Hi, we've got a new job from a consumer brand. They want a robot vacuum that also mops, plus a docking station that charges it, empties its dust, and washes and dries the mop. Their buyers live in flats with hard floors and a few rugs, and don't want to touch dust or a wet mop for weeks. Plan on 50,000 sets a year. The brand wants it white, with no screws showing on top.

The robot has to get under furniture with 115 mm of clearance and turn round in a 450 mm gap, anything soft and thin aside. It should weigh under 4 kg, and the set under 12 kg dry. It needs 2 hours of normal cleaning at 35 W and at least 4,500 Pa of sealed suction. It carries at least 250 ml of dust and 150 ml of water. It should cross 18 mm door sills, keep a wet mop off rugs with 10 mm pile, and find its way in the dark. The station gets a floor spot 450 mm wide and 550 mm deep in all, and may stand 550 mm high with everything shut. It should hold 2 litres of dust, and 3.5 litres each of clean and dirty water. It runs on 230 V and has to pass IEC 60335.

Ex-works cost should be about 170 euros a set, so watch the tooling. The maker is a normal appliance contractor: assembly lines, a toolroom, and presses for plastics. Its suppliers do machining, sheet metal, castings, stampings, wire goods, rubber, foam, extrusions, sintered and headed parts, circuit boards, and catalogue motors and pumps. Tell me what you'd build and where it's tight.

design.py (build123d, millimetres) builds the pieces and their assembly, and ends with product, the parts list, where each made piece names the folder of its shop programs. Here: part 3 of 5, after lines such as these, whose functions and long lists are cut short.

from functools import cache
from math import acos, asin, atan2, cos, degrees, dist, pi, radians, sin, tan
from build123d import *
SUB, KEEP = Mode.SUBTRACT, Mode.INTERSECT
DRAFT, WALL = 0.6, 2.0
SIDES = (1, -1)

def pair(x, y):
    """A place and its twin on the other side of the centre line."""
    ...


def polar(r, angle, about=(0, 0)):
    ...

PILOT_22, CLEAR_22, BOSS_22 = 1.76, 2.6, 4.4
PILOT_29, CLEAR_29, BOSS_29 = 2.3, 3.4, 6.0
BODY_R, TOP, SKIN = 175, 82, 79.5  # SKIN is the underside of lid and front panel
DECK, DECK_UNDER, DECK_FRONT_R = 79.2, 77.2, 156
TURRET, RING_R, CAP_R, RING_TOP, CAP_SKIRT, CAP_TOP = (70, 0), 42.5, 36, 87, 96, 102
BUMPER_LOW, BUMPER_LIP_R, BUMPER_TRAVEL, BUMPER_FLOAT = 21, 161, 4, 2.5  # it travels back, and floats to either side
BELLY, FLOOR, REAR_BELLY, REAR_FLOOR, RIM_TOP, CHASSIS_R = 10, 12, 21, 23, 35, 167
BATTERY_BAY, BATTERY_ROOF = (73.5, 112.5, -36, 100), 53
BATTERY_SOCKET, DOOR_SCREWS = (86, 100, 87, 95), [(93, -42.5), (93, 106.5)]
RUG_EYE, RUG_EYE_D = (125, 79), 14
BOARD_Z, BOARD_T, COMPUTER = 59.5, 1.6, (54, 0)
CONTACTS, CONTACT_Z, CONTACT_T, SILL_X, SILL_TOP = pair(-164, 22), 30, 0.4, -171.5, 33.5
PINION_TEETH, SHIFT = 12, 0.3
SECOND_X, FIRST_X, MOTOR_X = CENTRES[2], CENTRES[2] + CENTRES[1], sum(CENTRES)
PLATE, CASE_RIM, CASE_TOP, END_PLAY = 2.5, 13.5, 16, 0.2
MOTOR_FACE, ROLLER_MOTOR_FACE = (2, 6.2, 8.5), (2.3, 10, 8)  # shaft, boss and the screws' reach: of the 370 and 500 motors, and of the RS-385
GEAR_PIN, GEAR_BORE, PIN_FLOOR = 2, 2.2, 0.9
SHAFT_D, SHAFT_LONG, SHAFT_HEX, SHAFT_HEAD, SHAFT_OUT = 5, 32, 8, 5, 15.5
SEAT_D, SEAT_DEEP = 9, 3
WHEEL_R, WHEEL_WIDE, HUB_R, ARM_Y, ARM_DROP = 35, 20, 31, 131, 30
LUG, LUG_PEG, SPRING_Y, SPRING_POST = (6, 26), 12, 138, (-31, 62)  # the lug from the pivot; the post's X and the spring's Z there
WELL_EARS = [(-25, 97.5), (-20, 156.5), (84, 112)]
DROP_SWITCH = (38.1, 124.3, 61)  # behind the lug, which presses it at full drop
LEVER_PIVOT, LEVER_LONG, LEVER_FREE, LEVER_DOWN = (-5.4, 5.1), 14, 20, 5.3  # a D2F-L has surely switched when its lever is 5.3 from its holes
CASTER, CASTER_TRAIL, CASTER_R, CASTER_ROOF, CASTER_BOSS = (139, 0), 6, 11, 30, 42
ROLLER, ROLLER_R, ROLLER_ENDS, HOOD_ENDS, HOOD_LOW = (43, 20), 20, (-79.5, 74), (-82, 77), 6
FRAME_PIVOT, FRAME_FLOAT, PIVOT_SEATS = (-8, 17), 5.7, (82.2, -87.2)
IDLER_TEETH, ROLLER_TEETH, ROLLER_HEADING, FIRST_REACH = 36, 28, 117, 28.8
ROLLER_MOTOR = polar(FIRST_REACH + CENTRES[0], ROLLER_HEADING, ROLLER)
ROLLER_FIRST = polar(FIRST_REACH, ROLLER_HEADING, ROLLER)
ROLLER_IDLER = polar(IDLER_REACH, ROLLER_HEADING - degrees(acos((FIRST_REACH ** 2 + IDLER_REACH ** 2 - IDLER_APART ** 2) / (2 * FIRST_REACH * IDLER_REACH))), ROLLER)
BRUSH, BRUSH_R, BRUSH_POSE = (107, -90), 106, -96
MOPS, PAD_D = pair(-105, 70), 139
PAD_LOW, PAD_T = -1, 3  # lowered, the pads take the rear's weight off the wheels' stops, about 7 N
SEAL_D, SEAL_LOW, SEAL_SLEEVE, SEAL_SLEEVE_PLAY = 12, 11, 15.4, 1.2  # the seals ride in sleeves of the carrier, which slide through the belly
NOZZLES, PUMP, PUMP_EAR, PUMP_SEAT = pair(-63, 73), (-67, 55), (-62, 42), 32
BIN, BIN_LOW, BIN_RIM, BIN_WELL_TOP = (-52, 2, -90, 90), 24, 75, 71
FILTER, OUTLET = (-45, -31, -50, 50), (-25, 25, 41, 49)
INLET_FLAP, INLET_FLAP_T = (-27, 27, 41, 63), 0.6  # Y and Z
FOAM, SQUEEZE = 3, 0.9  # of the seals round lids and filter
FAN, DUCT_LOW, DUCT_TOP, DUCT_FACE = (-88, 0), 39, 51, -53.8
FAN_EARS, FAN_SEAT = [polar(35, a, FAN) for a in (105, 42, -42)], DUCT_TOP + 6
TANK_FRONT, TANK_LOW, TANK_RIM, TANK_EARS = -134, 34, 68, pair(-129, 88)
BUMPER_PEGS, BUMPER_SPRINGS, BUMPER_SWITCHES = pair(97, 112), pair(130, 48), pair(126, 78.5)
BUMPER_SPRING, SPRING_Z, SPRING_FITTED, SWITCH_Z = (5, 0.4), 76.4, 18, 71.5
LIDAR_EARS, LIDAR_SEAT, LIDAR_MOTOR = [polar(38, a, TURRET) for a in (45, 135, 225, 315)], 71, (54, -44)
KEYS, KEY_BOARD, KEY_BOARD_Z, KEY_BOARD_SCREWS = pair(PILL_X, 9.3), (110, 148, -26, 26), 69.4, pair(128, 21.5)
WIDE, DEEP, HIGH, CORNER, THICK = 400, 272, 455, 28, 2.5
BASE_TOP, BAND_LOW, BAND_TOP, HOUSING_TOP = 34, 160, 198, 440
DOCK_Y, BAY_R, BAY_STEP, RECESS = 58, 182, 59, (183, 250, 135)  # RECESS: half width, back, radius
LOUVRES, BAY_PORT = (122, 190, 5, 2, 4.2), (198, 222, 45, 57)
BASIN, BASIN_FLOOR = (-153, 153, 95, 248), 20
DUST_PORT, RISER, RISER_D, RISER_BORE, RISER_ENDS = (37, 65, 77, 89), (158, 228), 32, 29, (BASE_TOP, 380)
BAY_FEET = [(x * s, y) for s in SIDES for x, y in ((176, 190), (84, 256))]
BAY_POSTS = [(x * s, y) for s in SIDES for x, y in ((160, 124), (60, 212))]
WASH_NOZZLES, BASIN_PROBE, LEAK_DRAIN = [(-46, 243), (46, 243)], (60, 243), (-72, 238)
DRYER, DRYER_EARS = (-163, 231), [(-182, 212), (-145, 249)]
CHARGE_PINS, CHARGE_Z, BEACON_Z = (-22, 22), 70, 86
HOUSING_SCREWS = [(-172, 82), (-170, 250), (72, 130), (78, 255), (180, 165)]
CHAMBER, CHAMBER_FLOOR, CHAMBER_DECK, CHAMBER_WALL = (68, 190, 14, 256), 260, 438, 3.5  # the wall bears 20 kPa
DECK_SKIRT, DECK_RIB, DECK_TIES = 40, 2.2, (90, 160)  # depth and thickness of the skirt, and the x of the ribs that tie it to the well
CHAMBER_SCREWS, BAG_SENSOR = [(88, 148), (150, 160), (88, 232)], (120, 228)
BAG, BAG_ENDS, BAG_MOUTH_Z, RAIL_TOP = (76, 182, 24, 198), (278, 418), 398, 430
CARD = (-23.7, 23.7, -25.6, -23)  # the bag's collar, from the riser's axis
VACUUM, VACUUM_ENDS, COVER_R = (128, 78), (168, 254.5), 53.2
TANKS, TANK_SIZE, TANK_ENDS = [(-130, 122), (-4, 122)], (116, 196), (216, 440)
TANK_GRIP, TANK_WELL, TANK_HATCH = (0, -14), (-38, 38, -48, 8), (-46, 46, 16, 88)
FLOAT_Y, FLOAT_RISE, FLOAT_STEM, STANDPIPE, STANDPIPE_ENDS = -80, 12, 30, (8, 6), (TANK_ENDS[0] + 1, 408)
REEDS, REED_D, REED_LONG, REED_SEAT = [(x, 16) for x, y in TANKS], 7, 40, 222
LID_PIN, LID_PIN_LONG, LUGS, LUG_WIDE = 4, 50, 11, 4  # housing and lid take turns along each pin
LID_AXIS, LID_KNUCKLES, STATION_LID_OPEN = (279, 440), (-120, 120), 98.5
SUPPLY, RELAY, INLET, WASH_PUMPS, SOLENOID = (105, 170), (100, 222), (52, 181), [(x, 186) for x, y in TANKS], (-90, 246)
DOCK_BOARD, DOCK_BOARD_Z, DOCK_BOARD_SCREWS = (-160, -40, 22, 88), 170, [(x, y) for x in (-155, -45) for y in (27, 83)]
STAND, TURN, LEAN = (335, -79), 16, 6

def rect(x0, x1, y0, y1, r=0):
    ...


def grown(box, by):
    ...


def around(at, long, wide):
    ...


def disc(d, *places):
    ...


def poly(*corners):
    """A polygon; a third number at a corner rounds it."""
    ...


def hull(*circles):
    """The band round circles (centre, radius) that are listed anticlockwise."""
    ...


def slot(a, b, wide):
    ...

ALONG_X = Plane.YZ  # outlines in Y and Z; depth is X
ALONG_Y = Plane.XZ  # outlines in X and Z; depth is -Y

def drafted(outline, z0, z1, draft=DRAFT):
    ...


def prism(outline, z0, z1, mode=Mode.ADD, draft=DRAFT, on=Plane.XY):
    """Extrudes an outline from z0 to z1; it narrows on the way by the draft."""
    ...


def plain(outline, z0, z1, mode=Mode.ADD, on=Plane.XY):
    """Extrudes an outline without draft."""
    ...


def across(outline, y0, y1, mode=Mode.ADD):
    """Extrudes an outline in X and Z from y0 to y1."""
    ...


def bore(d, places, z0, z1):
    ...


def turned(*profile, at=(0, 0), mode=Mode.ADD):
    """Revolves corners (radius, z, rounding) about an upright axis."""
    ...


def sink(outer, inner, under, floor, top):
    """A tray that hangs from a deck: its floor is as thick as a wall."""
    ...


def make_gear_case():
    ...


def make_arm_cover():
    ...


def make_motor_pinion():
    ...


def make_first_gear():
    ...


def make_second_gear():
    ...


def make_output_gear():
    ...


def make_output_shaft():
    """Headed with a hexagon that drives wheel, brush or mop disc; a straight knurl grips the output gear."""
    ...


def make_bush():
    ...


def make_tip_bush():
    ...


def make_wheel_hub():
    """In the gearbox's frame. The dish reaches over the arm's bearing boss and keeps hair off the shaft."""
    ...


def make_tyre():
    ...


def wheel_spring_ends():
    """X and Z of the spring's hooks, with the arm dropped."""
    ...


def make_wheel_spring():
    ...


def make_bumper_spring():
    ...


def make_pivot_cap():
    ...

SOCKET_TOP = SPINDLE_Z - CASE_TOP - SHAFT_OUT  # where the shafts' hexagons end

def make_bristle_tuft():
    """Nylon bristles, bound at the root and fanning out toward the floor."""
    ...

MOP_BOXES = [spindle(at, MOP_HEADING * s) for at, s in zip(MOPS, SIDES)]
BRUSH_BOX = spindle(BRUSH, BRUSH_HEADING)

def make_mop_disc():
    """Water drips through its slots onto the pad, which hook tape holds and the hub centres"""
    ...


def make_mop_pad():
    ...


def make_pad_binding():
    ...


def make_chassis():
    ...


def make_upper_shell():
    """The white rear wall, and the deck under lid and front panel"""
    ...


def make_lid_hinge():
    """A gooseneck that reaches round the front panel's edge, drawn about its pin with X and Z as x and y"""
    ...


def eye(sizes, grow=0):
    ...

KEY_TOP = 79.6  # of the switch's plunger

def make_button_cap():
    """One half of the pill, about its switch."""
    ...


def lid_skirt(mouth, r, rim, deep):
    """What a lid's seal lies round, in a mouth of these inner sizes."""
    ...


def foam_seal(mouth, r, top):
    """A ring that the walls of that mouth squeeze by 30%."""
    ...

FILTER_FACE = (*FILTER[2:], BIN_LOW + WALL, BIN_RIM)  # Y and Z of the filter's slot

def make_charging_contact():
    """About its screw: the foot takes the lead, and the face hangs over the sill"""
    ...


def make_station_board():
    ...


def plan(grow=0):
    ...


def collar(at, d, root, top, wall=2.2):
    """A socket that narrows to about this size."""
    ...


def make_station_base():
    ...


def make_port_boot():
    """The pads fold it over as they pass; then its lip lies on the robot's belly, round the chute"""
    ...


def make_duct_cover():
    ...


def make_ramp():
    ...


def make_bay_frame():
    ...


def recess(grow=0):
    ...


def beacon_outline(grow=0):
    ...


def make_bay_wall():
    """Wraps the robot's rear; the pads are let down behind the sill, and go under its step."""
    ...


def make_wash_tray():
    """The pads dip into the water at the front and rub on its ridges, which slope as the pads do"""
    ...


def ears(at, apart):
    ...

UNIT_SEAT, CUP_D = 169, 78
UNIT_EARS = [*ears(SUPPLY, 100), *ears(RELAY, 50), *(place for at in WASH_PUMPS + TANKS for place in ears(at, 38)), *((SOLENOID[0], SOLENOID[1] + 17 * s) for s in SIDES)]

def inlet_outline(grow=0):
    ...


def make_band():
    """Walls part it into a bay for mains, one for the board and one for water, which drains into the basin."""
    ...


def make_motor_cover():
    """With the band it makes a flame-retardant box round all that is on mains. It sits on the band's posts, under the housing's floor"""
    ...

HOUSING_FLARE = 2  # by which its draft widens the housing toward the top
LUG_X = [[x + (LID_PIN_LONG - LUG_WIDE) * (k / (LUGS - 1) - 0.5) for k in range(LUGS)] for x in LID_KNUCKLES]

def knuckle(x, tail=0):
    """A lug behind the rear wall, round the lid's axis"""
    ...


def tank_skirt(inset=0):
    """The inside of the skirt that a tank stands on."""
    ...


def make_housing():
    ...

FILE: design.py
def make_station_lid():
    low = HOUSING_TOP + 0.5
    with BuildPart() as p:
        prism(plan(HOUSING_FLARE), low, low + 2)
        prism(plan(HOUSING_FLARE - 2 * tan(radians(DRAFT))), low + 2, HIGH, draft=8)
        fillet(p.faces().sort_by(Axis.Z)[-1].edges(), 3)
        prism(plan(HOUSING_FLARE - THICK), low, HIGH - THICK, SUB, 8)
        prism(rect(-190, 190, 135, 136.6) + rect(-68, -66.4, 10, 262) + rect(60, 61.6, 10, 262), HIGH - THICK, HIGH - THICK - 5)
        prism(rect(-60, 60, 2, 4), HIGH - THICK, CHAMBER_DECK)  # rests on the deck
        for row in LUG_X:
            add([knuckle(x, 8) for x in row[1::2]])
            for x in row[1::4]:
                prism(rect(x - 0.8, x + 0.8, 224, DEEP - 0.4), HIGH - THICK, low + 3)
        plain(disc(LID_PIN + 0.3, LID_AXIS), -WIDE, WIDE, SUB, ALONG_X)
    return p.part


def make_bag_chamber():
    """The deck under the lid, with openings for the tanks and a well for the bag"""
    under, floor = CHAMBER_DECK - THICK, CHAMBER_FLOOR + THICK
    with BuildPart() as p:
        prism(plan(HOUSING_FLARE - THICK - 0.3), CHAMBER_DECK, under)
        # Round the tanks the deck stands out from the well: a deep skirt and a rib between them bear a full tank that is set down on it.
        skirt = plan(-1) - plan(-1 - DECK_RIB)
        prism(skirt, under, under - 8)
        prism(skirt & rect(-WIDE, DECK_TIES[-1] + DECK_RIB / 2, 0, DEEP), under, under - DECK_SKIRT)
        for x in ((TANKS[0][0] + TANKS[1][0]) / 2, *DECK_TIES):
            prism(rect(*around((x, DEEP / 2), DECK_RIB, DEEP - 4)), under, under - DECK_SKIRT)
        prism(rect(*grown(CHAMBER, CHAMBER_WALL), 16 + CHAMBER_WALL), under, CHAMBER_FLOOR)
        prism(rect(*CHAMBER, 16), CHAMBER_DECK, floor, SUB)
        for at in TANKS:
            plain(rect(*grown(around(at, *TANK_SIZE), 0.6), 16.6), under, CHAMBER_DECK, SUB)
        collar(VACUUM, CUP_D, CHAMBER_FLOOR, CHAMBER_FLOOR - 9)
        with Locations(VACUUM), PolarLocations(0, 8):
            plain(poly((6, -1.2), (23, -8), (23, 8), (6, 1.2)), CHAMBER_FLOOR, floor, SUB)
        prism(disc(73, VACUUM) - disc(69, VACUUM), floor, floor + 5)  # holds the filter
        with Locations(VACUUM), PolarLocations(0, 6):  # fingers and ribs keep the bag off it
            prism(rect(34.6, 36.4, -3, 3), floor + 5, BAG_ENDS[0])
        for x in (BAG[0] + 6, BAG[1] - 6):
            prism(rect(x - 0.9, x + 0.9, BAG[2] + 10, BAG[3] - 10), floor, BAG_ENDS[0])
        collar(REEDS[1], REED_D + 0.2, under, under - 8)
        prism(disc(RISER_D + 4.6, RISER), floor, floor + 10)
        prism(disc(RISER_D + 0.2, RISER), CHAMBER_FLOOR, floor + 10, SUB)
        bore(CLEAR_29, CHAMBER_SCREWS, CHAMBER_FLOOR, floor)
        bore(6, [BAG_SENSOR], CHAMBER_FLOOR, floor)
    return p.part


def make_bag_lid():
    x, y, top = sum(CHAMBER[:2]) / 2, sum(CHAMBER[2:]) / 2, CHAMBER_DECK + CHAMBER_WALL
    with BuildPart() as p:
        prism(rect(*grown(CHAMBER, THICK), 16 + THICK), CHAMBER_DECK, top)
        lid_skirt(CHAMBER, 16, CHAMBER_DECK, 6)
        for s in SIDES:  # finger wells
            sink(rect(x + 7 * s, x + 36 * s, y - 42, y + 42, 10), rect(x + 9.6 * s, x + 33.4 * s, y - 39.4, y + 39.4, 7.4), CHAMBER_DECK, CHAMBER_DECK - 14, top)
    return p.part


def make_bag_seal():
    return foam_seal(CHAMBER, 16, CHAMBER_DECK)


def tank_mouth():
    return around((0, 0), TANK_SIZE[0] - 2 * THICK, TANK_SIZE[1] - 2 * THICK)


def make_station_tank():
    """One holds clean water and one dirty. It stands on a skirt, with its valve clear of the table"""
    (low, rim), foot = TANK_ENDS, BAND_TOP + THICK
    with BuildPart() as p:
        prism(rect(*around((0, 0), *TANK_SIZE), 16), rim, foot, draft=0.55)
        prism(rect(*tank_mouth(), 16 - THICK), rim, low + THICK, SUB, 0.55)
        prism(tank_skirt(), foot, low, SUB)
        bore(12, [(0, 0)], low, low + THICK)
    return p.part


def make_station_tank_top():
    """Has a well for the fingers under the handle, and a hatch that a hand goes through"""
    rim, mouth, well = TANK_ENDS[1], tank_mouth(), TANK_WELL
    with BuildPart() as p:
        prism(rect(*grown(mouth, THICK), 16), rim, rim + THICK)
        prism(rect(*grown(mouth, -0.1), 13.4) - rect(*grown(mouth, -1.9), 11.6), rim, rim - 5)
        sink(rect(*grown(well, 2.2), 12.2), rect(*well, 10), rim, rim - 24, rim + THICK)
        prism(rect(*grown(TANK_HATCH, 2), 22), rim, rim - 3)
        prism(rect(*TANK_HATCH, 20), rim + THICK, rim - 3, SUB)
        bore(4.2, ears(TANK_GRIP, 90), rim + THICK, rim + 1)
    return p.part


def make_tank_handle():
    low = TANK_ENDS[1] + THICK
    with BuildPart() as p:
        prism(rect(*around(TANK_GRIP, 106, 24), 6), low, low + 4.5)
        fillet(p.faces().sort_by(Axis.Z)[-1].edges(), 1.5)
        plain(disc(4, *ears(TANK_GRIP, 90)), low, low - 1.3)
    return p.part


def make_tank_bung():
    """Its tab reaches over the finger well; a pinhole lets air in and out"""
    with BuildPart() as p:
        plain(rect(*grown(TANK_HATCH, 3.5), 23.5) + rect(-12, 12, 2, TANK_HATCH[2], 4), 0, THICK)
        plain(rect(*grown(TANK_HATCH, 0.35), 20.35), 0, -5.5)
        prism(rect(*grown(TANK_HATCH, 0.35), 20.35), -5.5, -7, draft=27)
        plain(rect(*grown(TANK_HATCH, -2.4), 17.6), 0, -7, SUB)
        bore(2, [(0, sum(TANK_HATCH[2:]) / 2)], 0, THICK)
    return p.part


def make_standpipe():
    """Fills the dirty tank from above, so that no sludge lies on its valve"""
    with BuildPart() as p:
        plain(disc(STANDPIPE[0]) - disc(STANDPIPE[1]), *STANDPIPE_ENDS)
    return p.part


def make_riser():
    """Carries the dust from the base up to the bag's inlet"""
    with BuildPart() as p:
        plain(disc(RISER_D) - disc(RISER_BORE), *RISER_ENDS)
    return p.part


def bag_mouth():
    """The way out of the bag's inlet, which a slide forms."""
    return ALONG_Y * drafted(disc(RISER_BORE - 1, (0, BAG_MOUTH_Z)), 1 - CARD[3], 0)[0]


def make_bag_inlet():
    """An elbow on the riser. The bag's card slides down its rails, which are tightest at the mouth"""
    (x0, x1, y0, y1), z, shoulder = CARD, BAG_MOUTH_Z, RISER_ENDS[1]
    rails = rect(x0 - 3.3, x1 + 3.3, y0 - 2.4, y1 + 2.6) - rect(x0 - 0.3, x1 + 0.3, y0, y1) - rect(x0 + 2.7, x1 - 2.7, y0 - 3, y1)
    with BuildPart() as p:
        for rail_end, pipe_end in ((RAIL_TOP, z + 19), (z - 22, shoulder - 12)):
            prism(rails, z, rail_end)
            prism(disc(RISER_D + 5), z, pipe_end)
        across(disc(RISER_BORE + 4, (0, z)), y1 + 1.3, 0)
        prism(disc(RISER_D + 0.15), shoulder - 12, shoulder, SUB)
        prism(disc(RISER_BORE + 0.3), shoulder, z + 16.5, SUB)
        add(bag_mouth(), mode=SUB)
    return p.part


def make_motor_cup():
    with BuildPart() as p:
        turned((25, 0), (CUP_D / 2 + 0.4, 0), (CUP_D / 2 + 0.4, 11, 1), (34.6, 11), (34.6, 5.5), (25, 5.5))
    return p.part


def make_motor_filter():
    with BuildPart() as p:
        plain(disc(71), 0, 8)
    return p.part



def solid_of(*profile, at=(0, 0)):
    with BuildPart() as p:
        turned(*profile, at=at)
    return p.part


def ring(outer, inner, z0, z1):
    with BuildPart() as p:
        plain(disc(outer) - disc(inner) if inner else disc(outer), z0, z1)
    return p.part


def block(outline, z0, z1, on=Plane.XY):
    with BuildPart() as p:
        plain(outline, z0, z1, on=on)
    return p.part


def pan_screw(d, long, head, high, point):
    """A pan head screw with a cross recess, and a point of that length."""
    tip = d * (0.1 if point > 1 else 0.38)
    with BuildPart() as p:
        turned((0, -long), (tip, -long), (d / 2, point - long), (d / 2, 0), (head / 2, 0), (head / 2, 0.55 * high), (head / 3, high), (0, high))
        plain(rect(-0.6 * d, 0.6 * d, -0.12 * d, 0.12 * d) + rect(-0.12 * d, 0.12 * d, -0.6 * d, 0.6 * d), high, 0.45 * high, SUB)
    return p.part


def dowel(d, long):
    return solid_of((0, 0), (d / 2 - 0.2, 0), (d / 2, 0.2), (d / 2, long - 0.2), (d / 2 - 0.2, long), (0, long))


def knurled_pin(d, long):
    """Its knurl is at the end that goes in last."""
    r = d / 2
    return solid_of((0, 0), (r - 0.2, 0), (r + 0.04, 0.3), (r + 0.04, 2.5), (r, 2.8), (r, long - 0.2), (r - 0.2, long), (0, long))


def make_e_clip():
    return block(disc(7) - disc(3.2) - poly((0, 0), (4, -3), (4, 3)), 0, 0.6)


def motor_can(d, long, face, encoder=0):
    """A brushed motor with its face on z = 0 and two M2.5 holes."""
    r, boss, reach = face[0] / 2 + 0.02, face[1] / 2, face[2]
    with BuildPart() as p:
        turned((r, 1.5), (boss, 1.5), (boss, 0), (d / 2, 0, 0.6), (d / 2, -long, 0.6), (r, -long), (r, 2 - long), (d / 2 - 4, 2 - long), (d / 2 - 4, -4), (r, -4))
        bore(2.5, pair(0, reach), 0, -3.5)
        if encoder:
            turned((r, -long), (11.5, -long), (11.5, -long - encoder), (0, -long - encoder), (0, 1 - long - encoder), (8, 1 - long - encoder), (8, -long - 1), (r, -long - 1))
        else:
            plain(rect(-3, 3, d / 2 - 7, d / 2 - 1), -long, -long - 3)  # suppressor and socket
    return p.part


def motor_rotor(d, long, face):
    r = face[0] / 2
    return solid_of((0, 8), (r, 8), (r, -4.5), (d / 2 - 4.4, -4.5), (d / 2 - 4.4, 2.5 - long), (r, 2.5 - long), (r, -long), (0, -long))


MOTOR_370, MOTOR_500, MOTOR_385 = (24.4, 30.8, MOTOR_FACE), (32, 19.5, MOTOR_FACE), (27.7, 37.8, ROLLER_MOTOR_FACE)


def make_lift_motor():
    """An N20 gear motor with an encoder, standing on its face."""
    with BuildPart() as p:
        plain(rect(-5, 5, -6, 6), 0, 9)
        plain(rect(-5, 5, -7, 7) & disc(12), 9, 24)
        plain(rect(-5, 5, -6, 6), 24, 28)
        plain(disc(4), 0, -0.7)
        bore(3, [(0, 0)], -0.7, 8)
        bore(1.6, pair(0, 4.5), 0, 2.6)
    return p.part


def make_lidar_base():
    low = LIDAR_SEAT - 6
    with BuildPart() as p:
        plain(disc(60, TURRET), low, LIDAR_SEAT)
        plain(slot(TURRET, LIDAR_MOTOR, 24), LIDAR_SEAT - 2, LIDAR_SEAT)
        plain(disc(24, LIDAR_MOTOR), LIDAR_SEAT - 13, LIDAR_SEAT - 2)
        for ear in LIDAR_EARS:
            plain(slot(ear, TURRET, 6), LIDAR_SEAT - 2, LIDAR_SEAT)
        plain(disc(25, TURRET) - disc(8, TURRET), LIDAR_SEAT, DECK)  # carries the bearing
        bore(2, [LIDAR_MOTOR], LIDAR_SEAT - 10, LIDAR_SEAT)
        bore(CLEAR_22, LIDAR_EARS, low, LIDAR_SEAT)
    return p.part


BELT_Z, HEAD_PULLEY, MOTOR_PULLEY = 73, 24, 4.8


def make_lidar_head():
    with BuildPart() as p:
        turned((12.5, LIDAR_SEAT + 0.6), (HEAD_PULLEY, LIDAR_SEAT + 0.6), (HEAD_PULLEY, 76), (27, 77), (27, 98.5, 2), (0, 98.5), (0, DECK), (12.5, DECK))
        plain(disc(6.5, (-9, 91.5), (9, 91.5)), 22, 28, SUB, ALONG_X)  # laser and lens
    return p.part


def make_lidar_pulley():
    return solid_of((0, LIDAR_SEAT - 10), (1, LIDAR_SEAT - 10), (1, BELT_Z - 1.5), (MOTOR_PULLEY, BELT_Z - 1.5), (MOTOR_PULLEY, BELT_Z + 1.5), (0, BELT_Z + 1.5))


def make_lidar_belt():
    outside, inside = (hull((TURRET, HEAD_PULLEY + t), (LIDAR_MOTOR, MOTOR_PULLEY + t)) for t in (1, 0))
    return block(outside - inside, BELT_Z - 0.6, BELT_Z + 0.6)


def make_fan_scroll():
    low, top, spout = DUCT_TOP + 1, DUCT_TOP + 15, (FAN[0] - 26.5, FAN[0] - 8, -33, 0)
    with BuildPart() as p:
        plain(disc(60, FAN) + rect(*spout), low, top)
        for ear in FAN_EARS:
            plain(slot(ear, FAN, 6), FAN_SEAT, FAN_SEAT + WALL)
        plain(disc(36, FAN), top, top + 9.5)
        plain(disc(55, (FAN[0] - 0.8, FAN[1] + 0.6)) + rect(spout[0] + 1.5, spout[1] - 1.5, -40, 0), low + 1.5, top - 1.5, SUB)
        bore(28, [FAN], low, low + 1.5)
        bore(3, [FAN], top - 1.5, top + 8)
        bore(CLEAR_22, FAN_EARS, low, top)
    return p.part


def impeller(r, z0, z1, shaft, shaft_d=3):
    """A back plate at z1 with nine swept blades toward z0, and its shaft."""
    way = 1 if z1 > z0 else -1
    with BuildPart() as p:
        plain(disc(2 * r), z1 - 1.2 * way, z1)
        with PolarLocations(0, 9):
            plain(slot(polar(0.55 * r, 0), polar(r - 1, 42), 1), z0, z1)
        plain(disc(shaft_d), z1, shaft)
    return p.part


def make_water_pump():
    ear = (PUMP_EAR[0] - PUMP[0], PUMP_EAR[1] - PUMP[1])
    with BuildPart() as p:
        plain(disc(18), REAR_FLOOR, REAR_FLOOR + 24)
        plain(slot((0, 0), ear, 5) - disc(CLEAR_22, ear), PUMP_SEAT, PUMP_SEAT + WALL)
        plain(rect(-8.5, 8.5, -8.5, 8.5, 3), REAR_FLOOR + 24, REAR_FLOOR + 32)
        plain(disc(3, (-4, 0), (4, 4), (4, -4)), REAR_FLOOR + 32, REAR_FLOOR + 36)
    return p.part


def make_tank_valve():
    top = TANK_RIM + WALL
    with BuildPart() as p:
        turned((1, TANK_LOW + 3), (1.8, TANK_LOW + 3), (1.8, TANK_RIM - 1), (2.54, TANK_RIM), (2.54, top), (3.5, top), (3.5, top + 5), (0, top + 5), (0, top + 3.5), (1, top + 3.5))
        plain(disc(3, (0, top + 2.5)), 2, 8, on=ALONG_X)
        plain(disc(1.6, (0, top + 2.5)), 0, 8, SUB, ALONG_X)
    return p.part


def make_microswitch():
    """Lies flat, with its two holes along z and its lever on the +y side."""
    with BuildPart() as p:
        plain(rect(-6.4, 6.4, -1.5, 4.8) - disc(2, (-3.25, 0), (3.25, 0)), -2.9, 2.9)
        for s in SIDES:
            plain(rect(-6.4, -4.4, 4.8, 6.1), 2.1 * s, 2.9 * s)
        bore(0.8, [LEVER_PIVOT], -2.9, 2.9)
    return p.part


def make_switch_lever():
    """About its pivot, pressed flat."""
    with BuildPart() as p:
        plain(slot((0, 0), (LEVER_LONG, 0), 0.4), -2, 2)
        plain(disc(0.8), -2.9, 2.9)
    return p.part


def make_tact_switch():
    top = KEY_BOARD_Z + BOARD_T
    with BuildPart() as p:
        plain(rect(-3, 3, -3, 3), top, top + 3.5)
        bore(3.5, [(0, 0)], top + 3.5, top + 1.2)
    return p.part


def battery_blades(grow=0):
    x, y = sum(BATTERY_SOCKET[:2]) / 2, sum(BATTERY_SOCKET[2:]) / 2
    return Sketch() + [rect(*grown(around((x + 4 * k, y), 0.8, 5), grow)) for k in (-1, 0, 1)]


def make_battery():
    """It plugs itself in as it is pushed up into its bay."""
    x0, x1, y0, y1 = BATTERY_BAY
    with BuildPart() as p:
        across(rect(x0 + 0.6, x1 - 0.6, FLOOR, FLOOR + 38, 8), y0 + 1, y1 - 1)
        plain(battery_blades(0.03), FLOOR + 38, FLOOR + 31, SUB)
    return p.part


def make_battery_socket():
    """Its flange lies under the bay's roof, and two catches snap over it."""
    (x0, x1, y0, y1), under = BATTERY_SOCKET, BATTERY_ROOF - WALL
    with BuildPart() as p:
        plain(rect(*grown(BATTERY_SOCKET, 2), 1), under - 0.8, under)
        plain(rect(*grown(BATTERY_SOCKET, -0.1)), under, BATTERY_ROOF + 4)
        for x, way in zip((x1, x0), SIDES):
            across(poly((x - 0.2 * way, BATTERY_ROOF + 0.05), (x + 0.5 * way, BATTERY_ROOF + 0.05), (x - 0.2 * way, BATTERY_ROOF + 3)), y0 + 2, y1 - 2)
        plain(battery_blades(), under, under - 7)
    return p.part


def make_cliff_sensor():
    with BuildPart() as p:
        plain(rect(-3.5, 3.5, -7, 7), FLOOR, FLOOR + 8)
        plain(rect(-2, 2, -5, 5, 1), FLOOR, BELLY + 0.4)
    return p.part


def make_rug_sensor():
    r = RUG_EYE_D / 2
    return solid_of((0, BELLY + 0.4), (r - 1.2, BELLY + 0.4), (r - 1.2, FLOOR), (r, FLOOR), (r, FLOOR + 12), (0, FLOOR + 12), at=RUG_EYE)


def bumper_sensor(sizes, on):
    """Its window's rim lies on the bumper, and two catches snap behind the wall."""
    with BuildPart() as p:
        plain(eye(sizes, -0.05), CHASSIS_R, BODY_R + 2, on=on)
        plain(disc(2 * BODY_R + 1), 0, TOP, KEEP)
        for outline, r0, r1 in ((eye(sizes, 0.8), BODY_R - 0.2, BODY_R + 0.5), (rect(*around(sizes[:2], 6, sizes[3] + 0.7)), BODY_R - 3.8, BODY_R - 2.7)):
            with BuildPart():
                plain(outline, CHASSIS_R, BODY_R + 2, on=on)
                plain(disc(2 * r1) - disc(2 * r0), 0, TOP, KEEP)
    return p.part


def eared_unit(long, wide, high, apart, r=2):
    """A unit for the band's floor, with two ears along x."""
    with BuildPart() as p:
        plain(rect(-long / 2, long / 2, -wide / 2, wide / 2, r), UNIT_SEAT - 5, UNIT_SEAT - 5 + high)
        plain(slot(*ears((0, 0), apart), 8), UNIT_SEAT, UNIT_SEAT + 2.5)
        bore(CLEAR_29, ears((0, 0), apart), UNIT_SEAT, UNIT_SEAT + 2.5)
    return p.part


PORT_Z = 186


def make_wash_pump():
    with BuildPart() as p:
        add(eared_unit(27, 62, 28, 38, 6))
        across(disc(5, (0, PORT_Z)) - disc(3.4, (0, PORT_Z)), -39, 39)
    return p.part


def make_solenoid_valve():
    with BuildPart() as p:
        add(eared_unit(22, 26, 30, 34))
        across(disc(5, (0, PORT_Z)) - disc(3.4, (0, PORT_Z)), -20, 20)
    return p.part


def make_vacuum_motor():
    low, top = VACUUM_ENDS
    with BuildPart() as p:
        turned((0, low), (35, low), (35, top - 36), (48, top - 36), (48, top - 7, 5), (35, top - 7), (35, top), (18, top), (18, top - 9), (46, top - 9), (46, top - 34), (0, top - 34))
        with PolarLocations(0, 8):
            plain(rect(36.5, 45, -10, 10, 3), top - 36, top - 34, SUB)
        bore(8, [(0, 0)], top - 34, low + 2)
        bore(41, [(0, 0)], top - 40, low + 8)
    return p.part


def make_vacuum_impeller():
    low, top = VACUUM_ENDS
    with BuildPart() as p:
        add(impeller(43, top - 10, top - 32, low + 2, 8))
        plain(disc(40), top - 41, low + 9)  # armature
    return p.part


def make_dust_bag():
    """Its mouth is high in its side. The handle at the card's top draws a shutter over the mouth as the bag is lifted; the shutter isn't drawn"""
    (low, top), (x, y), (x0, x1, y0, y1) = BAG_ENDS, RISER, CARD
    with BuildPart() as p:
        plain(rect(*BAG, 4), low, top)
        across(disc(RISER_D + 2, (x, BAG_MOUTH_Z)), BAG[3], y + y0)
        plain(rect(*grown(BAG, -0.6), 3.4), low + 0.6, top - 0.6, SUB)
        with Locations(RISER):
            plain(rect(*CARD), BAG_MOUTH_Z - 22, RAIL_TOP)
            plain(rect(x0 - 2.6, x1 + 2.6, y0, y1), RAIL_TOP, CHAMBER_DECK - 3)
            plain(rect(x0, x1, y0 - 22, y1, 2) - rect(x0 + 6, x1 - 6, y0 - 18, y0 - 2, 2), CHAMBER_DECK - 3, CHAMBER_DECK - 0.4)
        across(disc(RISER_BORE, (x, BAG_MOUTH_Z)), BAG[3] - 1, y + y1, SUB)
    return p.part


def make_dryer():
    """It draws air in at the top, and its spout lies against the port in the bay wall."""
    x, y = DRYER
    spout = (BAY_PORT[0] + 1, BAY_PORT[1] - 1, BAY_PORT[2], BAY_PORT[3])
    with BuildPart() as p:
        turned((0, BASE_TOP), (20, BASE_TOP), (20, BASE_TOP + 62, 3), (0, BASE_TOP + 62), at=DRYER)
        plain(slot(*DRYER_EARS, 8) - disc(CLEAR_29, *DRYER_EARS), BASE_TOP, BASE_TOP + THICK)
        plain(rect(*grown(spout, 1.5)), x - 6, x + 40, on=ALONG_X)
        plain(rect(*spout), x - 4.5, x + 40, SUB, ALONG_X)
        bore(26, [DRYER], BAY_PORT[2], BASE_TOP + 62)
        plain(recess(THICK + 0.3), BASE_TOP, BAY_STEP + 5, SUB)
    return p.part


def make_mains_inlet():
    x, z = INLET
    with BuildPart() as p:
        across(inlet_outline(-0.05), DEEP - 22, DEEP)
        for s in SIDES:  # catches
            plain(poly((x + 15 * s, DEEP - 9), (x + 16.2 * s, DEEP - 2.9), (x + 15 * s, DEEP - 2.9)), z - 6, z + 6)
        across(inlet_outline(2), DEEP, DEEP + 2)
        across(rect(*around((x, z + 4), 24.5, 16.5), 2), DEEP - 12, DEEP + 2, SUB)
        across(rect(*around((x - 7, z + 4), 2, 4)) + rect(*around((x + 7, z + 4), 2, 4)), DEEP - 12, DEEP - 1)
        across(rect(*around((x, z - 9.5), 24, 7), 0.5), DEEP + 2, DEEP + 3)  # fuse drawer
    return p.part


def make_filter():
    """A frame round a pleated pack."""
    (x0, x1), (y0, y1, low, top), pleats = grown(FILTER, -0.1)[:2], grown(FILTER_FACE, SQUEEZE - FOAM), 16
    folds = [(x0 + 1 if k % 2 else x1 - 1.6, y0 + 1 + (y1 - y0 - 2) * k / (2 * pleats)) for k in range(2 * pleats + 1)]
    with BuildPart() as p:
        plain(rect(y0, y1, low, top, 0.5) - rect(y0 + 2, y1 - 2, low + 2, top - 2), x0, x1, on=ALONG_X)
        plain(poly(*folds, *((x + 0.6, y) for x, y in folds[::-1])), low + 1, top - 1)
    return p.part


def make_speaker():
    with BuildPart() as p:
        plain(rect(-3, 3, -10, 10), REAR_FLOOR, REAR_FLOOR + 34)
        plain(slot((0, REAR_FLOOR + 18), (0, REAR_FLOOR + 25), 15), 2, 3, SUB, ALONG_X)
    return p.part


def make_charging_pin():
    """A gilt plunger with its spring in a barrel; z points away from the robot. Its collar takes the robot's push, and a barb snaps behind the wall."""
    return solid_of((0, -8), (3, -8, 1.5), (3, -1.5), (5.5, -1.5), (5.5, 0), (3.95, 0), (3.95, 4.1), (4.35, 4.1), (3.8, 6.5), (3.8, 18), (0, 18))


def make_beacon():
    """Pushed into the bay wall from behind, up to its shoulder; two catches snap in front."""
    face = DOCK_Y + BAY_R
    with BuildPart() as p:
        across(beacon_outline(-0.05), face - 1.5, face + THICK)
        across(rect(*around((0, BEACON_Z), 8, 10.7)), face - 1.4, face - 0.5)
        across(beacon_outline(2), face + THICK - 0.1, face + 12)
    return p.part


def step_clip():
    """The outline of a stem that snaps into the bay wall's step."""
    top = BAY_STEP + THICK
    return [(2.8, BAY_STEP - 2.5), (3.35, BAY_STEP - 0.1), (2.95, BAY_STEP - 0.1), (2.95, top), (5, top), (5, top + 2), (3, top + 2), (3, top + 12)]


def make_wash_nozzle():
    return solid_of((2, BASIN_FLOOR + 1.5), (2.8, BASIN_FLOOR + 1.5), *step_clip(), (2, BAY_STEP + THICK + 12))


def make_basin_probe():
    """Its two electrodes end at the highest level of the wash water."""
    with BuildPart() as p:
        turned((0, BASE_TOP + 2), (2.8, BASE_TOP + 2), *step_clip(), (0, BAY_STEP + THICK + 12))
        plain(disc(1.2, *pair(0, 1.6)), BASE_TOP + 2, BASE_TOP - 4)
    return p.part


def make_check_valve():
    """A bead round its spigot seals in the socket."""
    low = TANK_ENDS[0]
    bead = [(4, low - 10), (4.3, low - 9), (4.3, low - 8.5), (4, low - 7.5)]
    return solid_of((2.5, low - 12), (3.4, low - 12), (4, low - 11), *bead, (4, low - 2.8), (7.2, low - 1), (7.2, low), (6.4, low), (6.4, low + THICK), (8, low + THICK), (8, low + 8),
                    (3.85, low + 8), (3.85, STANDPIPE_ENDS[0]), (2.5, STANDPIPE_ENDS[0]))


def make_valve_socket():
    """Stands on the band, and reaches up through the housing's floor with a funnel for the valve."""
    top, seat = TANK_ENDS[0] - 3.2, TANK_ENDS[0] - 13
    with BuildPart() as p:
        add(eared_unit(14, 14, 10, 38))
        turned((0, UNIT_SEAT), (5, UNIT_SEAT), (5, seat - 3), (8, seat), (8, top), (6, top), (4, top - 3), (4, seat), (2, seat), (2, PORT_Z - 2), (0, PORT_Z - 2))
        across(disc(5, (0, PORT_Z)), 3, 13)
        across(disc(3.4, (0, PORT_Z)), 0, 13, SUB)
    return p.part


FLOAT_HIGH = FLOAT_STEM - FLOAT_RISE - 2 * WALL


def make_float_stem():
    return solid_of((0, 0), (8, 0), (8, WALL), (3, WALL), (3, FLOAT_STEM - WALL), (5, FLOAT_STEM - WALL), (5, FLOAT_STEM), (0, FLOAT_STEM))


def make_bag_sensor():
    return solid_of((0, CHAMBER_FLOOR - 14), (9, CHAMBER_FLOOR - 14), (9, CHAMBER_FLOOR), (2.97, CHAMBER_FLOOR), (2.97, CHAMBER_FLOOR + 2.6), (3.35, CHAMBER_FLOOR + 2.6), (2.6, CHAMBER_FLOOR + 6), (0, CHAMBER_FLOOR + 6))


# Where the pieces stand

UP, DOWN, AHEAD, BEHIND, LEFT, RIGHT = (0, 0, 1), (0, 0, -1), (1, 0, 0), (-1, 0, 0), (0, 1, 0), (0, -1, 0)
HEEL = (MOPS[0][0] - PAD_D / 2, 0, PAD_LOW)
STATION, FLIP = Location(), Rot(180, 0, 0)
ROBOT = Pos(*STAND) * Rot(0, 0, TURN) * Rot(-LEAN, 0, 0) * Plane((0, 0, 0), x_dir=UP, z_dir=RIGHT).location * Pos(-Vector(HEEL))


def frame(origin, x, z):
    return ROBOT * Plane(origin, x_dir=x, z_dir=z).location


def places(on, points, z=0, turn=Location()):
    return [on * Pos(*point, z) * turn for point in points]


def meshed(driver, tooth, follower, ratio):
    """The angle of a gap in the follower, when the driver has a tooth at that angle."""
    line = degrees(atan2(follower[1] - driver[1], follower[0] - driver[0]))
    return line + 180 + (line - tooth) * ratio


ARMS = [frame((MOTOR_X, s * ARM_Y, WHEEL_R), AHEAD, (0, s, 0)) * Rot(0, 0, -s * ARM_DROP) * Pos(-MOTOR_X, 0) for s in SIDES]
SPINDLES = [ROBOT * box for box in (BRUSH_BOX, *MOP_BOXES)]
BOXES, TRAINS = ARMS + SPINDLES, ["left wheel", "right wheel", "side brush", "left mop", "right mop"]
ROLLER_BOX, ROLLER_END = frame((0, HOOD_ENDS[1], 0), AHEAD, LEFT), frame((0, HOOD_ENDS[0], 0), AHEAD, RIGHT)


def on_roller_box(point, angle=0):
    return ROLLER_BOX * Pos(point[0], -point[1]) * Rot(0, 0, -angle)


IDLER_ANGLE = meshed(ROLLER_FIRST, ROLLER_HEADING, ROLLER_IDLER, PINION_TEETH / IDLER_TEETH)
ROLLER_ANGLE = meshed(ROLLER_IDLER, IDLER_ANGLE + 180 / IDLER_TEETH, ROLLER, IDLER_TEETH / ROLLER_TEETH) + 180 / ROLLER_TEETH
MOTORS = [box * Pos(MOTOR_X, 0) * Rot(0, 0, turn) for box, turn in zip(BOXES, (0, 0, 0, 0, 180))] + [on_roller_box(ROLLER_MOTOR, ROLLER_HEADING)]
FIRSTS = [box * Pos(FIRST_X, 0) for box in BOXES] + [on_roller_box(ROLLER_FIRST, ROLLER_HEADING)]
SECONDS = [box * Pos(SECOND_X, 0) for box in BOXES] + [on_roller_box(ROLLER_IDLER, IDLER_ANGLE)]
ROLLER_DRIVE = on_roller_box(ROLLER, ROLLER_ANGLE)
ROLLER_IDLE = ROLLER_DRIVE * Pos(0, 0, ROLLER_ENDS[0] - HOOD_ENDS[1])
BRUSH_HUB = ROBOT * Pos(*BRUSH) * Rot(0, 0, BRUSH_POSE)
MOP_DISCS = places(ROBOT, MOPS)
SHAFTS = [arm * Pos(0, 0, -SHAFT_OUT) for arm in ARMS] + [hub * Pos(0, 0, SOCKET_TOP) for hub in (BRUSH_HUB, *MOP_DISCS)]
# A shaft goes in through the case of a wheel, and through the cover of a spindle.
IN_CASE, IN_COVER = Pos(0, 0, PLATE - SEAT_DEEP), Pos(0, 0, CASE_RIM)

HEAD_SEATS, TIP_SEATS = ([box * wheel for box in ARMS] + [box * other for box in SPINDLES] for wheel, other in ((IN_CASE, IN_COVER), (IN_COVER, IN_CASE)))
SWIVEL, CASTER_AXLE = ROBOT * Pos(*CASTER), frame((CASTER[0] - CASTER_TRAIL, CASTER[1], CASTER_R), AHEAD, LEFT)
SWITCHES = [frame((x, s * y, z), (0, s, 0), (0, 0, -s)) for x, y, z in ((*BUMPER_SWITCHES[0], SWITCH_Z), DROP_SWITCH) for s in SIDES]
LEVER_ANGLES = 2 * [degrees(asin(BUMPER_TRAVEL / LEVER_LONG))] + 2 * [0]
LEVERS = [at * Pos(*LEVER_PIVOT) * Rot(0, 0, angle) for at, angle in zip(SWITCHES, LEVER_ANGLES)]
SWITCH_NAMES = ["left bumper switch", "right bumper switch", "left drop switch", "right drop switch"]
WHEEL_SPRINGS = [[(x, s * SPRING_Y, z) for x, z in wheel_spring_ends()] for s in SIDES]
HOUSING_EARS = [(x, s * y) for s in SIDES for x, y in WELL_EARS]
PIVOTS = [(FRAME_PIVOT[0], y) for y in PIVOT_SEATS]
MOP_PITCH, LEAD_SCREW_LONG = 0.5, 23  # of the lift screw
BIN_FRONT = ROBOT * Pos(BIN[1] - WALL, 0, BIN_RIM) * Rot(0, DRAFT, 0) * Pos(-INLET_FLAP_T, 0, -BIN_RIM) * ALONG_X.location  # where the inlet flap hangs
# The clean tank's float stands on its floor, and the dirty tank's hangs from its top.
FLOAT_STEMS = [Pos(x, y + FLOAT_Y, z) * turn for (x, y), z, turn in zip(TANKS, (TANK_ENDS[0] + THICK, TANK_ENDS[1]), (Location(), FLIP))]
FLOATS = [Pos(x, y + FLOAT_Y, z + WALL) for (x, y), z in zip(TANKS, (TANK_ENDS[0] + THICK, TANK_ENDS[1] - FLOAT_STEM))]


# Helpers for the lists of the product

def point(x, y, z=0, on=ROBOT):
    return [round(v, 4) for v in (on * Pos(x, y, z)).position]


def way(direction, on=ROBOT):
    return [round(v, 6) for v in (on * Pos(*direction)).position - on.position]


def copies(name, *numbers):
    return [f"{name}-{k}" for k in numbers]


def each(name, count):
    return copies(name, *range(1, count + 1))


def batch(name, size, k):
    """The k-th set of so many copies."""
    return copies(name, *range(size * (k - 1) + 1, size * k + 1))


def one(*names):
    return [f"{name}-1" for name in names]


def put(what, direction=None, travel=30, on=ROBOT):
    return {"put": [what] if isinstance(what, str) else what, **({"from": way(direction, on), "travel": travel} if direction else {})}


def group(name, first, *steps):
    return {"group": name, "steps": [put(first), *steps]}


def hinge(name, parent, place, direction=UP, **more):
    return {"name": name, "type": "hinge", "on": parent, "moves": name, "at": point(0, 0, 0, place), "axis": way(direction, place), **more}


def slide(name, parent, place, direction, travel, **more):
    return {**hinge(name, parent, place, direction, **more), "type": "slide", "range": travel}


def mesh(follower, driver, ratio, *between):
    return {"follows": follower, "drive": driver, "ratio": ratio, "between": list(between)}


def made(material, finish, *names, **more):
    return {name: {"folder": name.lower().replace(" ", "_"), "material": material, "finish": finish, **more} for name in names}


def bought(what, grams, finish, material, *names, **more):
    return {name: {"bought": what, "grams": grams, "finish": finish, "material": material, **more} for name in names}


def standard(what, *names):
    return {name: {"bought": what} for name in names}


def thread(d, pitch, points, z0, z1, male=False):
    return [{"male": male, "d": d, "pitch": pitch, "from": [*at, z0], "to": [*at, z1]} for at in points]


def cables(name, lead, on, body):
    """A hose, a sheathed cord, a single wire, or a red and a black wire side by side. It runs through each point along the mean of its two legs."""
    d, first, last, end, points = lead
    legs = [(Vector(b) - Vector(a)).normalized() for a, b in zip(points, points[1:])]
    headings = [Vector(first), *((a + b).normalized() for a, b in zip(legs, legs[1:])), Vector(last)]
    bodies, beside = [body] * len(legs) + [end], [Vector(1, 0.5, 0.2)]
    for heading in headings:
        beside.append((beside[-1] - heading * heading.dot(beside[-1])).normalized())
    core = round(0.65 * d, 1)
    if "hose" in name or d >= 4:
        strands = [(d, "white silicone" if "hose" in name else "black rubber", 0)]
    elif name.endswith(("plus", "minus")):
        strands = [(d, "red rubber" if "plus" in name else "black rubber", 0)]
    else:
        strands = [(core, "red rubber", core / 2), (core, "black rubber", -core / 2)]
    return [{"d": size, "finish": finish, "through": [[b, point(*(Vector(at) + side * off), on), way(heading, on)] for b, at, heading, side in zip(bodies, points, headings, beside[1:])]}
            for size, finish, off in strands]


PINIONS = [*each("Motor pinion", 5), "Roller pinion-1"]


def gearbox_steps(k, case, motor, liner, *last):
    """Fills the case of the k-th gear train."""
    box, motors = (*BOXES, ROLLER_BOX)[k - 1], copies(f"{motor[0]} motor", motor[1]) + copies(f"{motor[0]} rotor", motor[1])
    return [case, put(liner, UP, 20, box), put(motors, DOWN, 45, box), put(batch("Motor screw", 2, k), UP, 20, box),
            put(batch("Gear pin", 2, k), UP, 20, box), put(PINIONS[k - 1], UP, 15, box), *(put(gear, UP, 20, box) for gear in last)]


def three_stages(k):
    return f"Output gear-{k}", f"First gear-{k}", f"Second gear-{k}"


# Leads and hoses: diameter, the way out of the first end and into the last, the body of the last end, and points along the way
# What the upper shell carries has leads of 200 mm or more, and is plugged in while the shell lies beside the chassis.
ROBOT_LEADS = {
    "battery plus": (1.6, LEFT, RIGHT, "robot", [(98, 83.1, 66.5), (100, 115, 67), (97, 94.9, 55)]),
    "battery minus": (1.6, LEFT, RIGHT, "robot", [(90, 83.1, 66.5), (90, 116, 67), (89, 94.9, 55)]),
    "tank hose": (3.5, AHEAD, DOWN, "robot", [(-134, 66, 72.5), (-100, 62, 74), (-77, 57, 71), (-71, 55, 59)]),
    "left mop hose": (3.5, UP, DOWN, "robot", [(-63, 51, 59), (-63, 62, 74), (-63, 83, 66), (-63, 73, 30)]),
    "right mop hose": (3.5, UP, DOWN, "robot", [(-63, 59, 59), (-69, 51, 74), (-75, 26, 70), (-62, -7, 71), (-63, -73, 30)]),
    "roller motor": (2, UP, LEFT, "roller frame", [(82, 62, 66.8), (44, 26, 65), (32.5, 36.2, 62.7)]),
    "left wheel motor": (2, UP, DOWN, "left arm", [(117, 72, 64.7), (82, 99, 63), (55.2, 97.8, 46.5)]),
    "right wheel motor": (2, UP, DOWN, "right arm", [(81, -52, 64.7), (55.2, -97.8, 46.5)]),
    "fan": (2, UP, RIGHT, "robot", [(74, 59.7, 66.8), (36, 98, 60), (6, 99, 59), (-60, 91, 64), (-88, 18, 70)]),
    "left mop motor": (1.6, UP, (-0.8, 0.6, 0), "mop lift", [(74.5, 35.5, 64.7), (60, 83, 66), (-2, 100, 70), (-42, 99, 68), (-59.8, 105.1, 62.5)]),
    "right mop motor": (1.6, UP, (-0.8, -0.6, 0), "mop lift", [(74.5, 38.5, 64.7), (21, -6, 66), (18, -85, 70), (-42, -99, 68), (-59.8, -105.1, 62.5)]),
    "lift motor": (1.8, UP, RIGHT, "robot", [(74.5, 42, 64.7), (51, 85, 70), (-64, 90, 71), (-125.5, 6, 73)]),
    "water pump": (1.4, UP, RIGHT, "robot", [(74.5, 46.5, 64.7), (25, 101, 64), (8, 96, 66), (-56, 93, 47), (-67, 64, 40)]),
    "charging contact plus": (1.2, UP, BEHIND, "robot", [(74, 52.7, 66.8), (34, 97, 63), (-52, 94, 62), (-114, 94, 60), (-137, 55, 29), (-159, 22, 31)]),
    "charging contact minus": (1.2, UP, BEHIND, "robot", [(74, 54.7, 66.8), (40, 97, 59), (8, 100, 56), (-121, 75, 61), (-142, -13, 25), (-159, -22, 31)]),
    "left drop switch": (1.2, UP, LEFT, "robot", [(117, 66, 64.7), (112, 78, 75), (85, 121, 36), (54, 109, 57), (39.7, 117.9, 61)]),
    "right drop switch": (1.2, UP, RIGHT, "robot", [(75, -52, 64.7), (98, -98, 64), (83, -121, 37), (57, -109, 55), (39.7, -117.9, 61)]),
    "left dock receiver": (1.4, UP, BEHIND, "robot", [(89, -52, 64.7), (3, -94, 46), (-55, -93, 57), (-126, -58, 57), (-142, 7, 25), (-164.5, 8, 28.5)]),
    "right dock receiver": (1.4, UP, BEHIND, "robot", [(91, -52, 64.7), (25, -90, 61), (-66, -95, 62), (-114, -95, 59), (-139, -48, 26), (-164.5, -8, 28.5)]),
    "speaker": (1.2, UP, DOWN, "robot", [(93.5, -52, 64.7), (26, -92, 56), (-44, -106, 73), (-49, -130, 69), (-74.2, -145.7, 57)]),
    "side brush motor": (1.3, UP, DOWN, "robot", [(113, -47, 64.7), (133, -56, 72), (147.1, -50.2, 64)]),
    "cliff sensor 1": (1, UP, DOWN, "robot", [(129, 42, 64.7), (146, 43, 68), (146, 45, 20)]),
    "cliff sensor 2": (1, UP, DOWN, "robot", [(127.5, 42, 64.7), (150, 3, 71), (157, -37, 27), (146, -45, 20)]),
    "cliff sensor 3": (1, UP, DOWN, "robot", [(126, 42, 64.7), (108, 81, 68), (92, 125, 20)]),
    "cliff sensor 4": (1, UP, DOWN, "robot", [(124.5, 42, 64.7), (107, -1, 74), (106, -77, 63), (92, -125, 20)]),
    "cliff sensor 5": (1, UP, DOWN, "robot", [(123, 42, 64.7), (63, 82, 64), (41, 95, 66), (-39, 101, 62), (-48.5, 133, 31)]),
    "cliff sensor 6": (1, UP, DOWN, "robot", [(121.5, 42, 64.7), (93, -23, 65), (31, -91, 68), (-42, -103, 56), (-48.5, -133, 31)]),
    "rug sensor": (1.2, AHEAD, DOWN, "robot", [(122.3, 77, 63), (125, 79, 24)]),
    "lidar": (1.8, UP, LEFT, "robot", [(103, -52, 64.7), (140, -63, 73), (98, -122, 43), (77, -97, 49), (54, -56, 63)]),
    "left bumper switch": (1.2, UP, AHEAD, "robot", [(136.5, 42, 64.7), (136, 70, 66), (88, 134, 24), (124.5, 78.5, 71.5)]),
    "right bumper switch": (1.2, UP, AHEAD, "robot", [(138.5, 42, 64.7), (104, 66, 64), (139, -29, 68), (124.5, -78.5, 71.5)]),
    "wall sensor": (1.4, UP, RIGHT, "bumper", [(140.5, 42, 64.7), (126, 11, 64), (113, -69, 64), (80, -148, 52), (24, -167, 55)]),
    "obstacle sensor": (1.4, UP, AHEAD, "bumper", [(142.5, 42, 64.7), (137, 71, 64), (122, 102, 28), (148, 50, 62), (167, 0, 50)]),
    "button board": (1.6, UP, AHEAD, "robot", [(126, 32, 64.7), (76, 98, 58), (66, 52, 66), (91, 26, 73), (110.8, 0, 73)]),
}
# The robot docks backwards, so that its left contact, which is plus, meets the pin at +x.
STATION_LEADS = {
    "clean water hose": (5.5, LEFT, LEFT, "station", [(-130, 135, 186), (-130, 147, 186)]),
    "dirty water hose": (5.5, RIGHT, RIGHT, "station", [(-4, 147, 186), (-4, 135, 186)]),
    "valve hose": (5.5, LEFT, AHEAD, "station", [(-130, 225, 186), (-124, 240, 186), (-110, 246, 186)]),
    "wash hose": (5.5, AHEAD, DOWN, "station", [(-70, 246, 186), (-50, 248, 175), (-46, 243, 73.5)]),
    "drain hose": (5.5, UP, RIGHT, "station", [(46, 243, 73.5), (2, 257, 132), (-4, 225, 186)]),
    "leak hose": (5.5, DOWN, DOWN, "station", [(-72, 238, 152), (-71, 246, 96), (-72, 238, 69.5)]),
    "mains to the supply": (4, RIGHT, AHEAD, "station", [(46, 250, 181), (47, 193, 184), (61, 185, 184)]),
    "mains to the relay": (4, RIGHT, AHEAD, "station", [(58, 250, 181), (81, 229, 184)]),
    "vacuum motor": (4, AHEAD, RIGHT, "station", [(119, 215, 184), (165, 165, 183), (128, 113, 185)]),
    "20 V supply": (3, RIGHT, BEHIND, "station", [(68, 144, 186), (63, 130, 186), (29, 52, 192), (-37.4, 42, 177)]),
    "relay coil": (2, UP, AHEAD, "station", [(-45, 56, 177.3), (52, 66, 189), (57, 192, 191), (81, 213, 184)]),
    "clean water pump": (2, UP, BEHIND, "station", [(-142, 83, 177.3), (-113, 103, 194), (-116.5, 175, 184)]),
    "solenoid valve": (2, UP, LEFT, "station", [(-138, 83, 177.3), (-111, 104, 192), (-96, 235, 186)]),
    "dirty water pump": (2, UP, AHEAD, "station", [(-134, 83, 177.3), (-114, 95, 192), (-17.5, 175, 184)]),
    "dryer": (2.4, UP, DOWN, "station", [(-116, 83, 178.7), (-40, 81, 175), (-28, 94, 157), (-138, 238, 139), (-163, 247, 96)]),
    "charging pin plus": (1.6, UP, RIGHT, "station", [(-99.2, 83, 178.7), (-49, 85, 180), (-22, 97, 156), (20, 246, 136), (22, 255.7, 70)]),
    "charging pin minus": (1.6, UP, RIGHT, "station", [(-96.8, 83, 178.7), (-49, 75, 179), (-21, 97, 154), (-26, 244, 137), (-22, 255.7, 70)]),
    "beacon": (2, UP, RIGHT, "station", [(-80, 83, 177.3), (-58, 87, 190), (-29, 81, 166), (-10, 256, 128), (0, 252, 86)]),
    "basin probe": (1.4, UP, DOWN, "station", [(-64, 83, 177.3), (-51, 82, 188), (-16, 93, 156), (42, 237, 141), (60, 243, 73.5)]),
    "bag sensor": (2, UP, UP, "station", [(-79, 27, 177.3), (-69, 15, 197), (-60, 12, 219), (56, 21, 229), (76, 139, 226), (120, 228, 246)]),
    "clean tank reed": (1.4, UP, DOWN, "station", [(-75, 27, 177.3), (-65, 11, 207), (-130, 16, 262)]),
    "dirty tank reed": (1.4, UP, UP, "station", [(-71, 27, 177.3), (-69, 18, 193), (-60, 13, 230), (-4, 16, 395.5)]),
}


if __name__ == "__main__":
    small_screw, large_screw = pan_screw(2.2, 8, 4.2, 1.83, 1.76), pan_screw(2.9, 9.5, 5.5, 2.41, 2.32)
    motor_screw, lift_screw, switch_screw = pan_screw(2.5, 5, 5, 2.1, 0.3), pan_screw(1.6, 4, 3.2, 1.3, 0.2), pan_screw(2, 10, 3.8, 1.66, 1.6)
    gear_pin, bush, tip_bush, gear_case, arm_cover = dowel(GEAR_PIN, 14), make_bush(), make_tip_bush(), make_gear_case(), make_arm_cover()
    pinion, first_gear, second_gear, output_gear, shaft = make_motor_pinion(), make_first_gear(), make_second_gear(), make_output_gear(), make_output_shaft()
    hub, tyre, wheel_spring, bumper_spring = make_wheel_hub(), make_tyre(), make_wheel_spring(), make_bumper_spring()
    wheel_motor, wheel_rotor, spindle_motor, spindle_rotor = motor_can(*MOTOR_370, 4.5), motor_rotor(*MOTOR_370), motor_can(*MOTOR_500), motor_rotor(*MOTOR_500)
    mop_disc, mop_pad, binding, tuft = make_mop_disc(), make_mop_pad(), make_pad_binding(), make_bristle_tuft()
    outer_ring, inner_ring, seal, magnet = ring(SEAT_D, 7, 0, SEAT_DEEP), ring(7, SHAFT_D, 0, SEAT_DEEP), ring(SEAL_D + 0.25, SHAFT_D - 0.3, 0, WALL), ring(6, 0, 0, 2)
    switch, lever, tact_switch, plunger, button = make_microswitch(), make_switch_lever(), make_tact_switch(), ring(3.5, 0, KEY_BOARD_Z + BOARD_T + 1.5, KEY_TOP), make_button_cap()
    pivot_cap, lid_hinge, contact, cliff_sensor, guide_pin = make_pivot_cap(), make_lid_hinge(), make_charging_contact(), make_cliff_sensor(), dowel(4, 45)
    receiver = block(rect(-3.5, 3.5, -3, 3), REAR_FLOOR + 0.5, CONTACT_Z)
    tank_top, handle, bung, hook_tape = make_station_tank_top(), make_tank_handle(), make_tank_bung(), ring(66, 36, PAD_T - 0.5, PAD_T)
    station_tank, motor_cup, lid_pin = make_station_tank(), make_motor_cup(), knurled_pin(LID_PIN, LID_PIN_LONG)
    charging_pin, nozzle, check_valve, valve_socket, wash_pump = make_charging_pin(), make_wash_nozzle(), make_check_valve(), make_valve_socket(), make_wash_pump()
    float_stem, float_ring, reed = make_float_stem(), ring(24, 7, 0, FLOAT_HIGH), ring(REED_D, 0, 0, REED_LONG)

    assembly = Compound(children=[
        STATION * make_station_base(),  # Station base-1
        STATION * make_duct_cover(),  # Duct cover-1
        STATION * make_port_boot(),  # Port boot-1
        STATION * make_ramp(),  # Ramp-1
        STATION * make_wash_tray(),  # Wash tray-1
        STATION * make_bay_wall(),  # Bay wall-1
        STATION * make_bay_frame(),  # Bay frame-1
        STATION * make_band(),  # Band-1
        STATION * make_motor_cover(),  # Motor cover-1
        STATION * make_housing(),  # Housing-1
        STATION * make_bag_chamber(),  # Bag chamber-1
        STATION * make_bag_lid(),  # Bag lid-1
        STATION * make_bag_seal(),  # Bag seal-1
        STATION * make_station_lid(),  # Station lid-1
        *[Pos(x + LID_PIN_LONG / 2, *LID_AXIS) * Rot(0, -90, 0) * lid_pin for x in LID_KNUCKLES],  # Station lid pin
        *[Pos(*at) * station_tank for at in TANKS],  # Station tank
        *[Pos(*at) * tank_top for at in TANKS],  # Station tank top
        *[Pos(*at) * handle for at in TANKS],  # Tank handle
        *[Pos(*at, TANK_ENDS[1] + THICK) * bung for at in TANKS],  # Tank bung
        *[Pos(*at) * check_valve for at in TANKS],  # Check valve
        Pos(*TANKS[1]) * make_standpipe(),  # Standpipe-1
        *[at * float_stem for at in FLOAT_STEMS],  # Float stem
        *[at * float_ring for at in FLOATS],  # Float
        *[Pos(*at, z) * reed for at, z in zip(REEDS, (REED_SEAT, CHAMBER_DECK - THICK - REED_LONG))],  # Reed sensor
        *[Pos(*at) * valve_socket for at in TANKS],  # Valve socket
        Pos(*SOLENOID) * Rot(0, 0, 90) * make_solenoid_valve(),  # Solenoid valve-1
        Pos(*BASIN_PROBE) * make_basin_probe(),  # Basin probe-1
        *[Pos(*at) * wash_pump for at in WASH_PUMPS],  # Wash pump
        *[Pos(*at) * nozzle for at in WASH_NOZZLES],  # Wash nozzle
        STATION * make_dryer(),  # Dryer-1
        Pos(*RISER) * make_riser(),  # Riser-1
        Pos(*RISER) * make_bag_inlet(),  # Bag inlet-1
        STATION * make_dust_bag(),  # Dust bag-1
        Pos(*BAG_SENSOR) * make_bag_sensor(),  # Bag sensor-1
        Pos(*VACUUM, CHAMBER_FLOOR + THICK) * make_motor_filter(),  # Motor filter-1
        Pos(*VACUUM) * make_vacuum_motor(),  # Vacuum motor-1
        Pos(*VACUUM) * make_vacuum_impeller(),  # Vacuum impeller-1
        Pos(*VACUUM, BAND_LOW + THICK) * motor_cup,  # Motor cup-1
        Pos(*VACUUM, CHAMBER_FLOOR) * FLIP * motor_cup,  # Motor cup-2
        STATION * make_mains_inlet(),  # Mains inlet-1
        Pos(*SUPPLY) * eared_unit(88, 52, 30, 100),  # Power supply-1
        Pos(*RELAY) * eared_unit(38, 28, 26, 50),  # Relay-1
        Pos(0, 0, DOCK_BOARD_Z) * make_station_board(),  # Station board-1
        *[Pos(x, DOCK_Y + BAY_R - 2.3, CHARGE_Z) * Rot(-90, 0, 0) * charging_pin for x in CHARGE_PINS],  # Charging pin
        STATION * make_beacon(),  # Beacon-1
        *[at * large_screw for at in places(STATION, BAY_FEET, BASE_TOP + THICK)],  # Bay screw
        *[at * large_screw for at in places(STATION, DRYER_EARS, BASE_TOP + THICK)],  # Dryer screw
        *[at * large_screw for at in places(STATION, BAY_POSTS, BAND_LOW + THICK)],  # Band screw
        *[at * large_screw for at in places(STATION, UNIT_EARS, UNIT_SEAT + 2.5)],  # Unit screw
        *[at * small_screw for at in places(STATION, DOCK_BOARD_SCREWS, DOCK_BOARD_Z + BOARD_T)],  # Station board screw
        *[at * large_screw for at in places(STATION, HOUSING_SCREWS, BAND_TOP + THICK)],  # Housing screw
        *[at * large_screw for at in places(STATION, CHAMBER_SCREWS, CHAMBER_FLOOR + THICK)],  # Chamber screw

        ROBOT * make_chassis(),  # Chassis-1
        ROBOT * make_upper_shell(),  # Upper shell-1
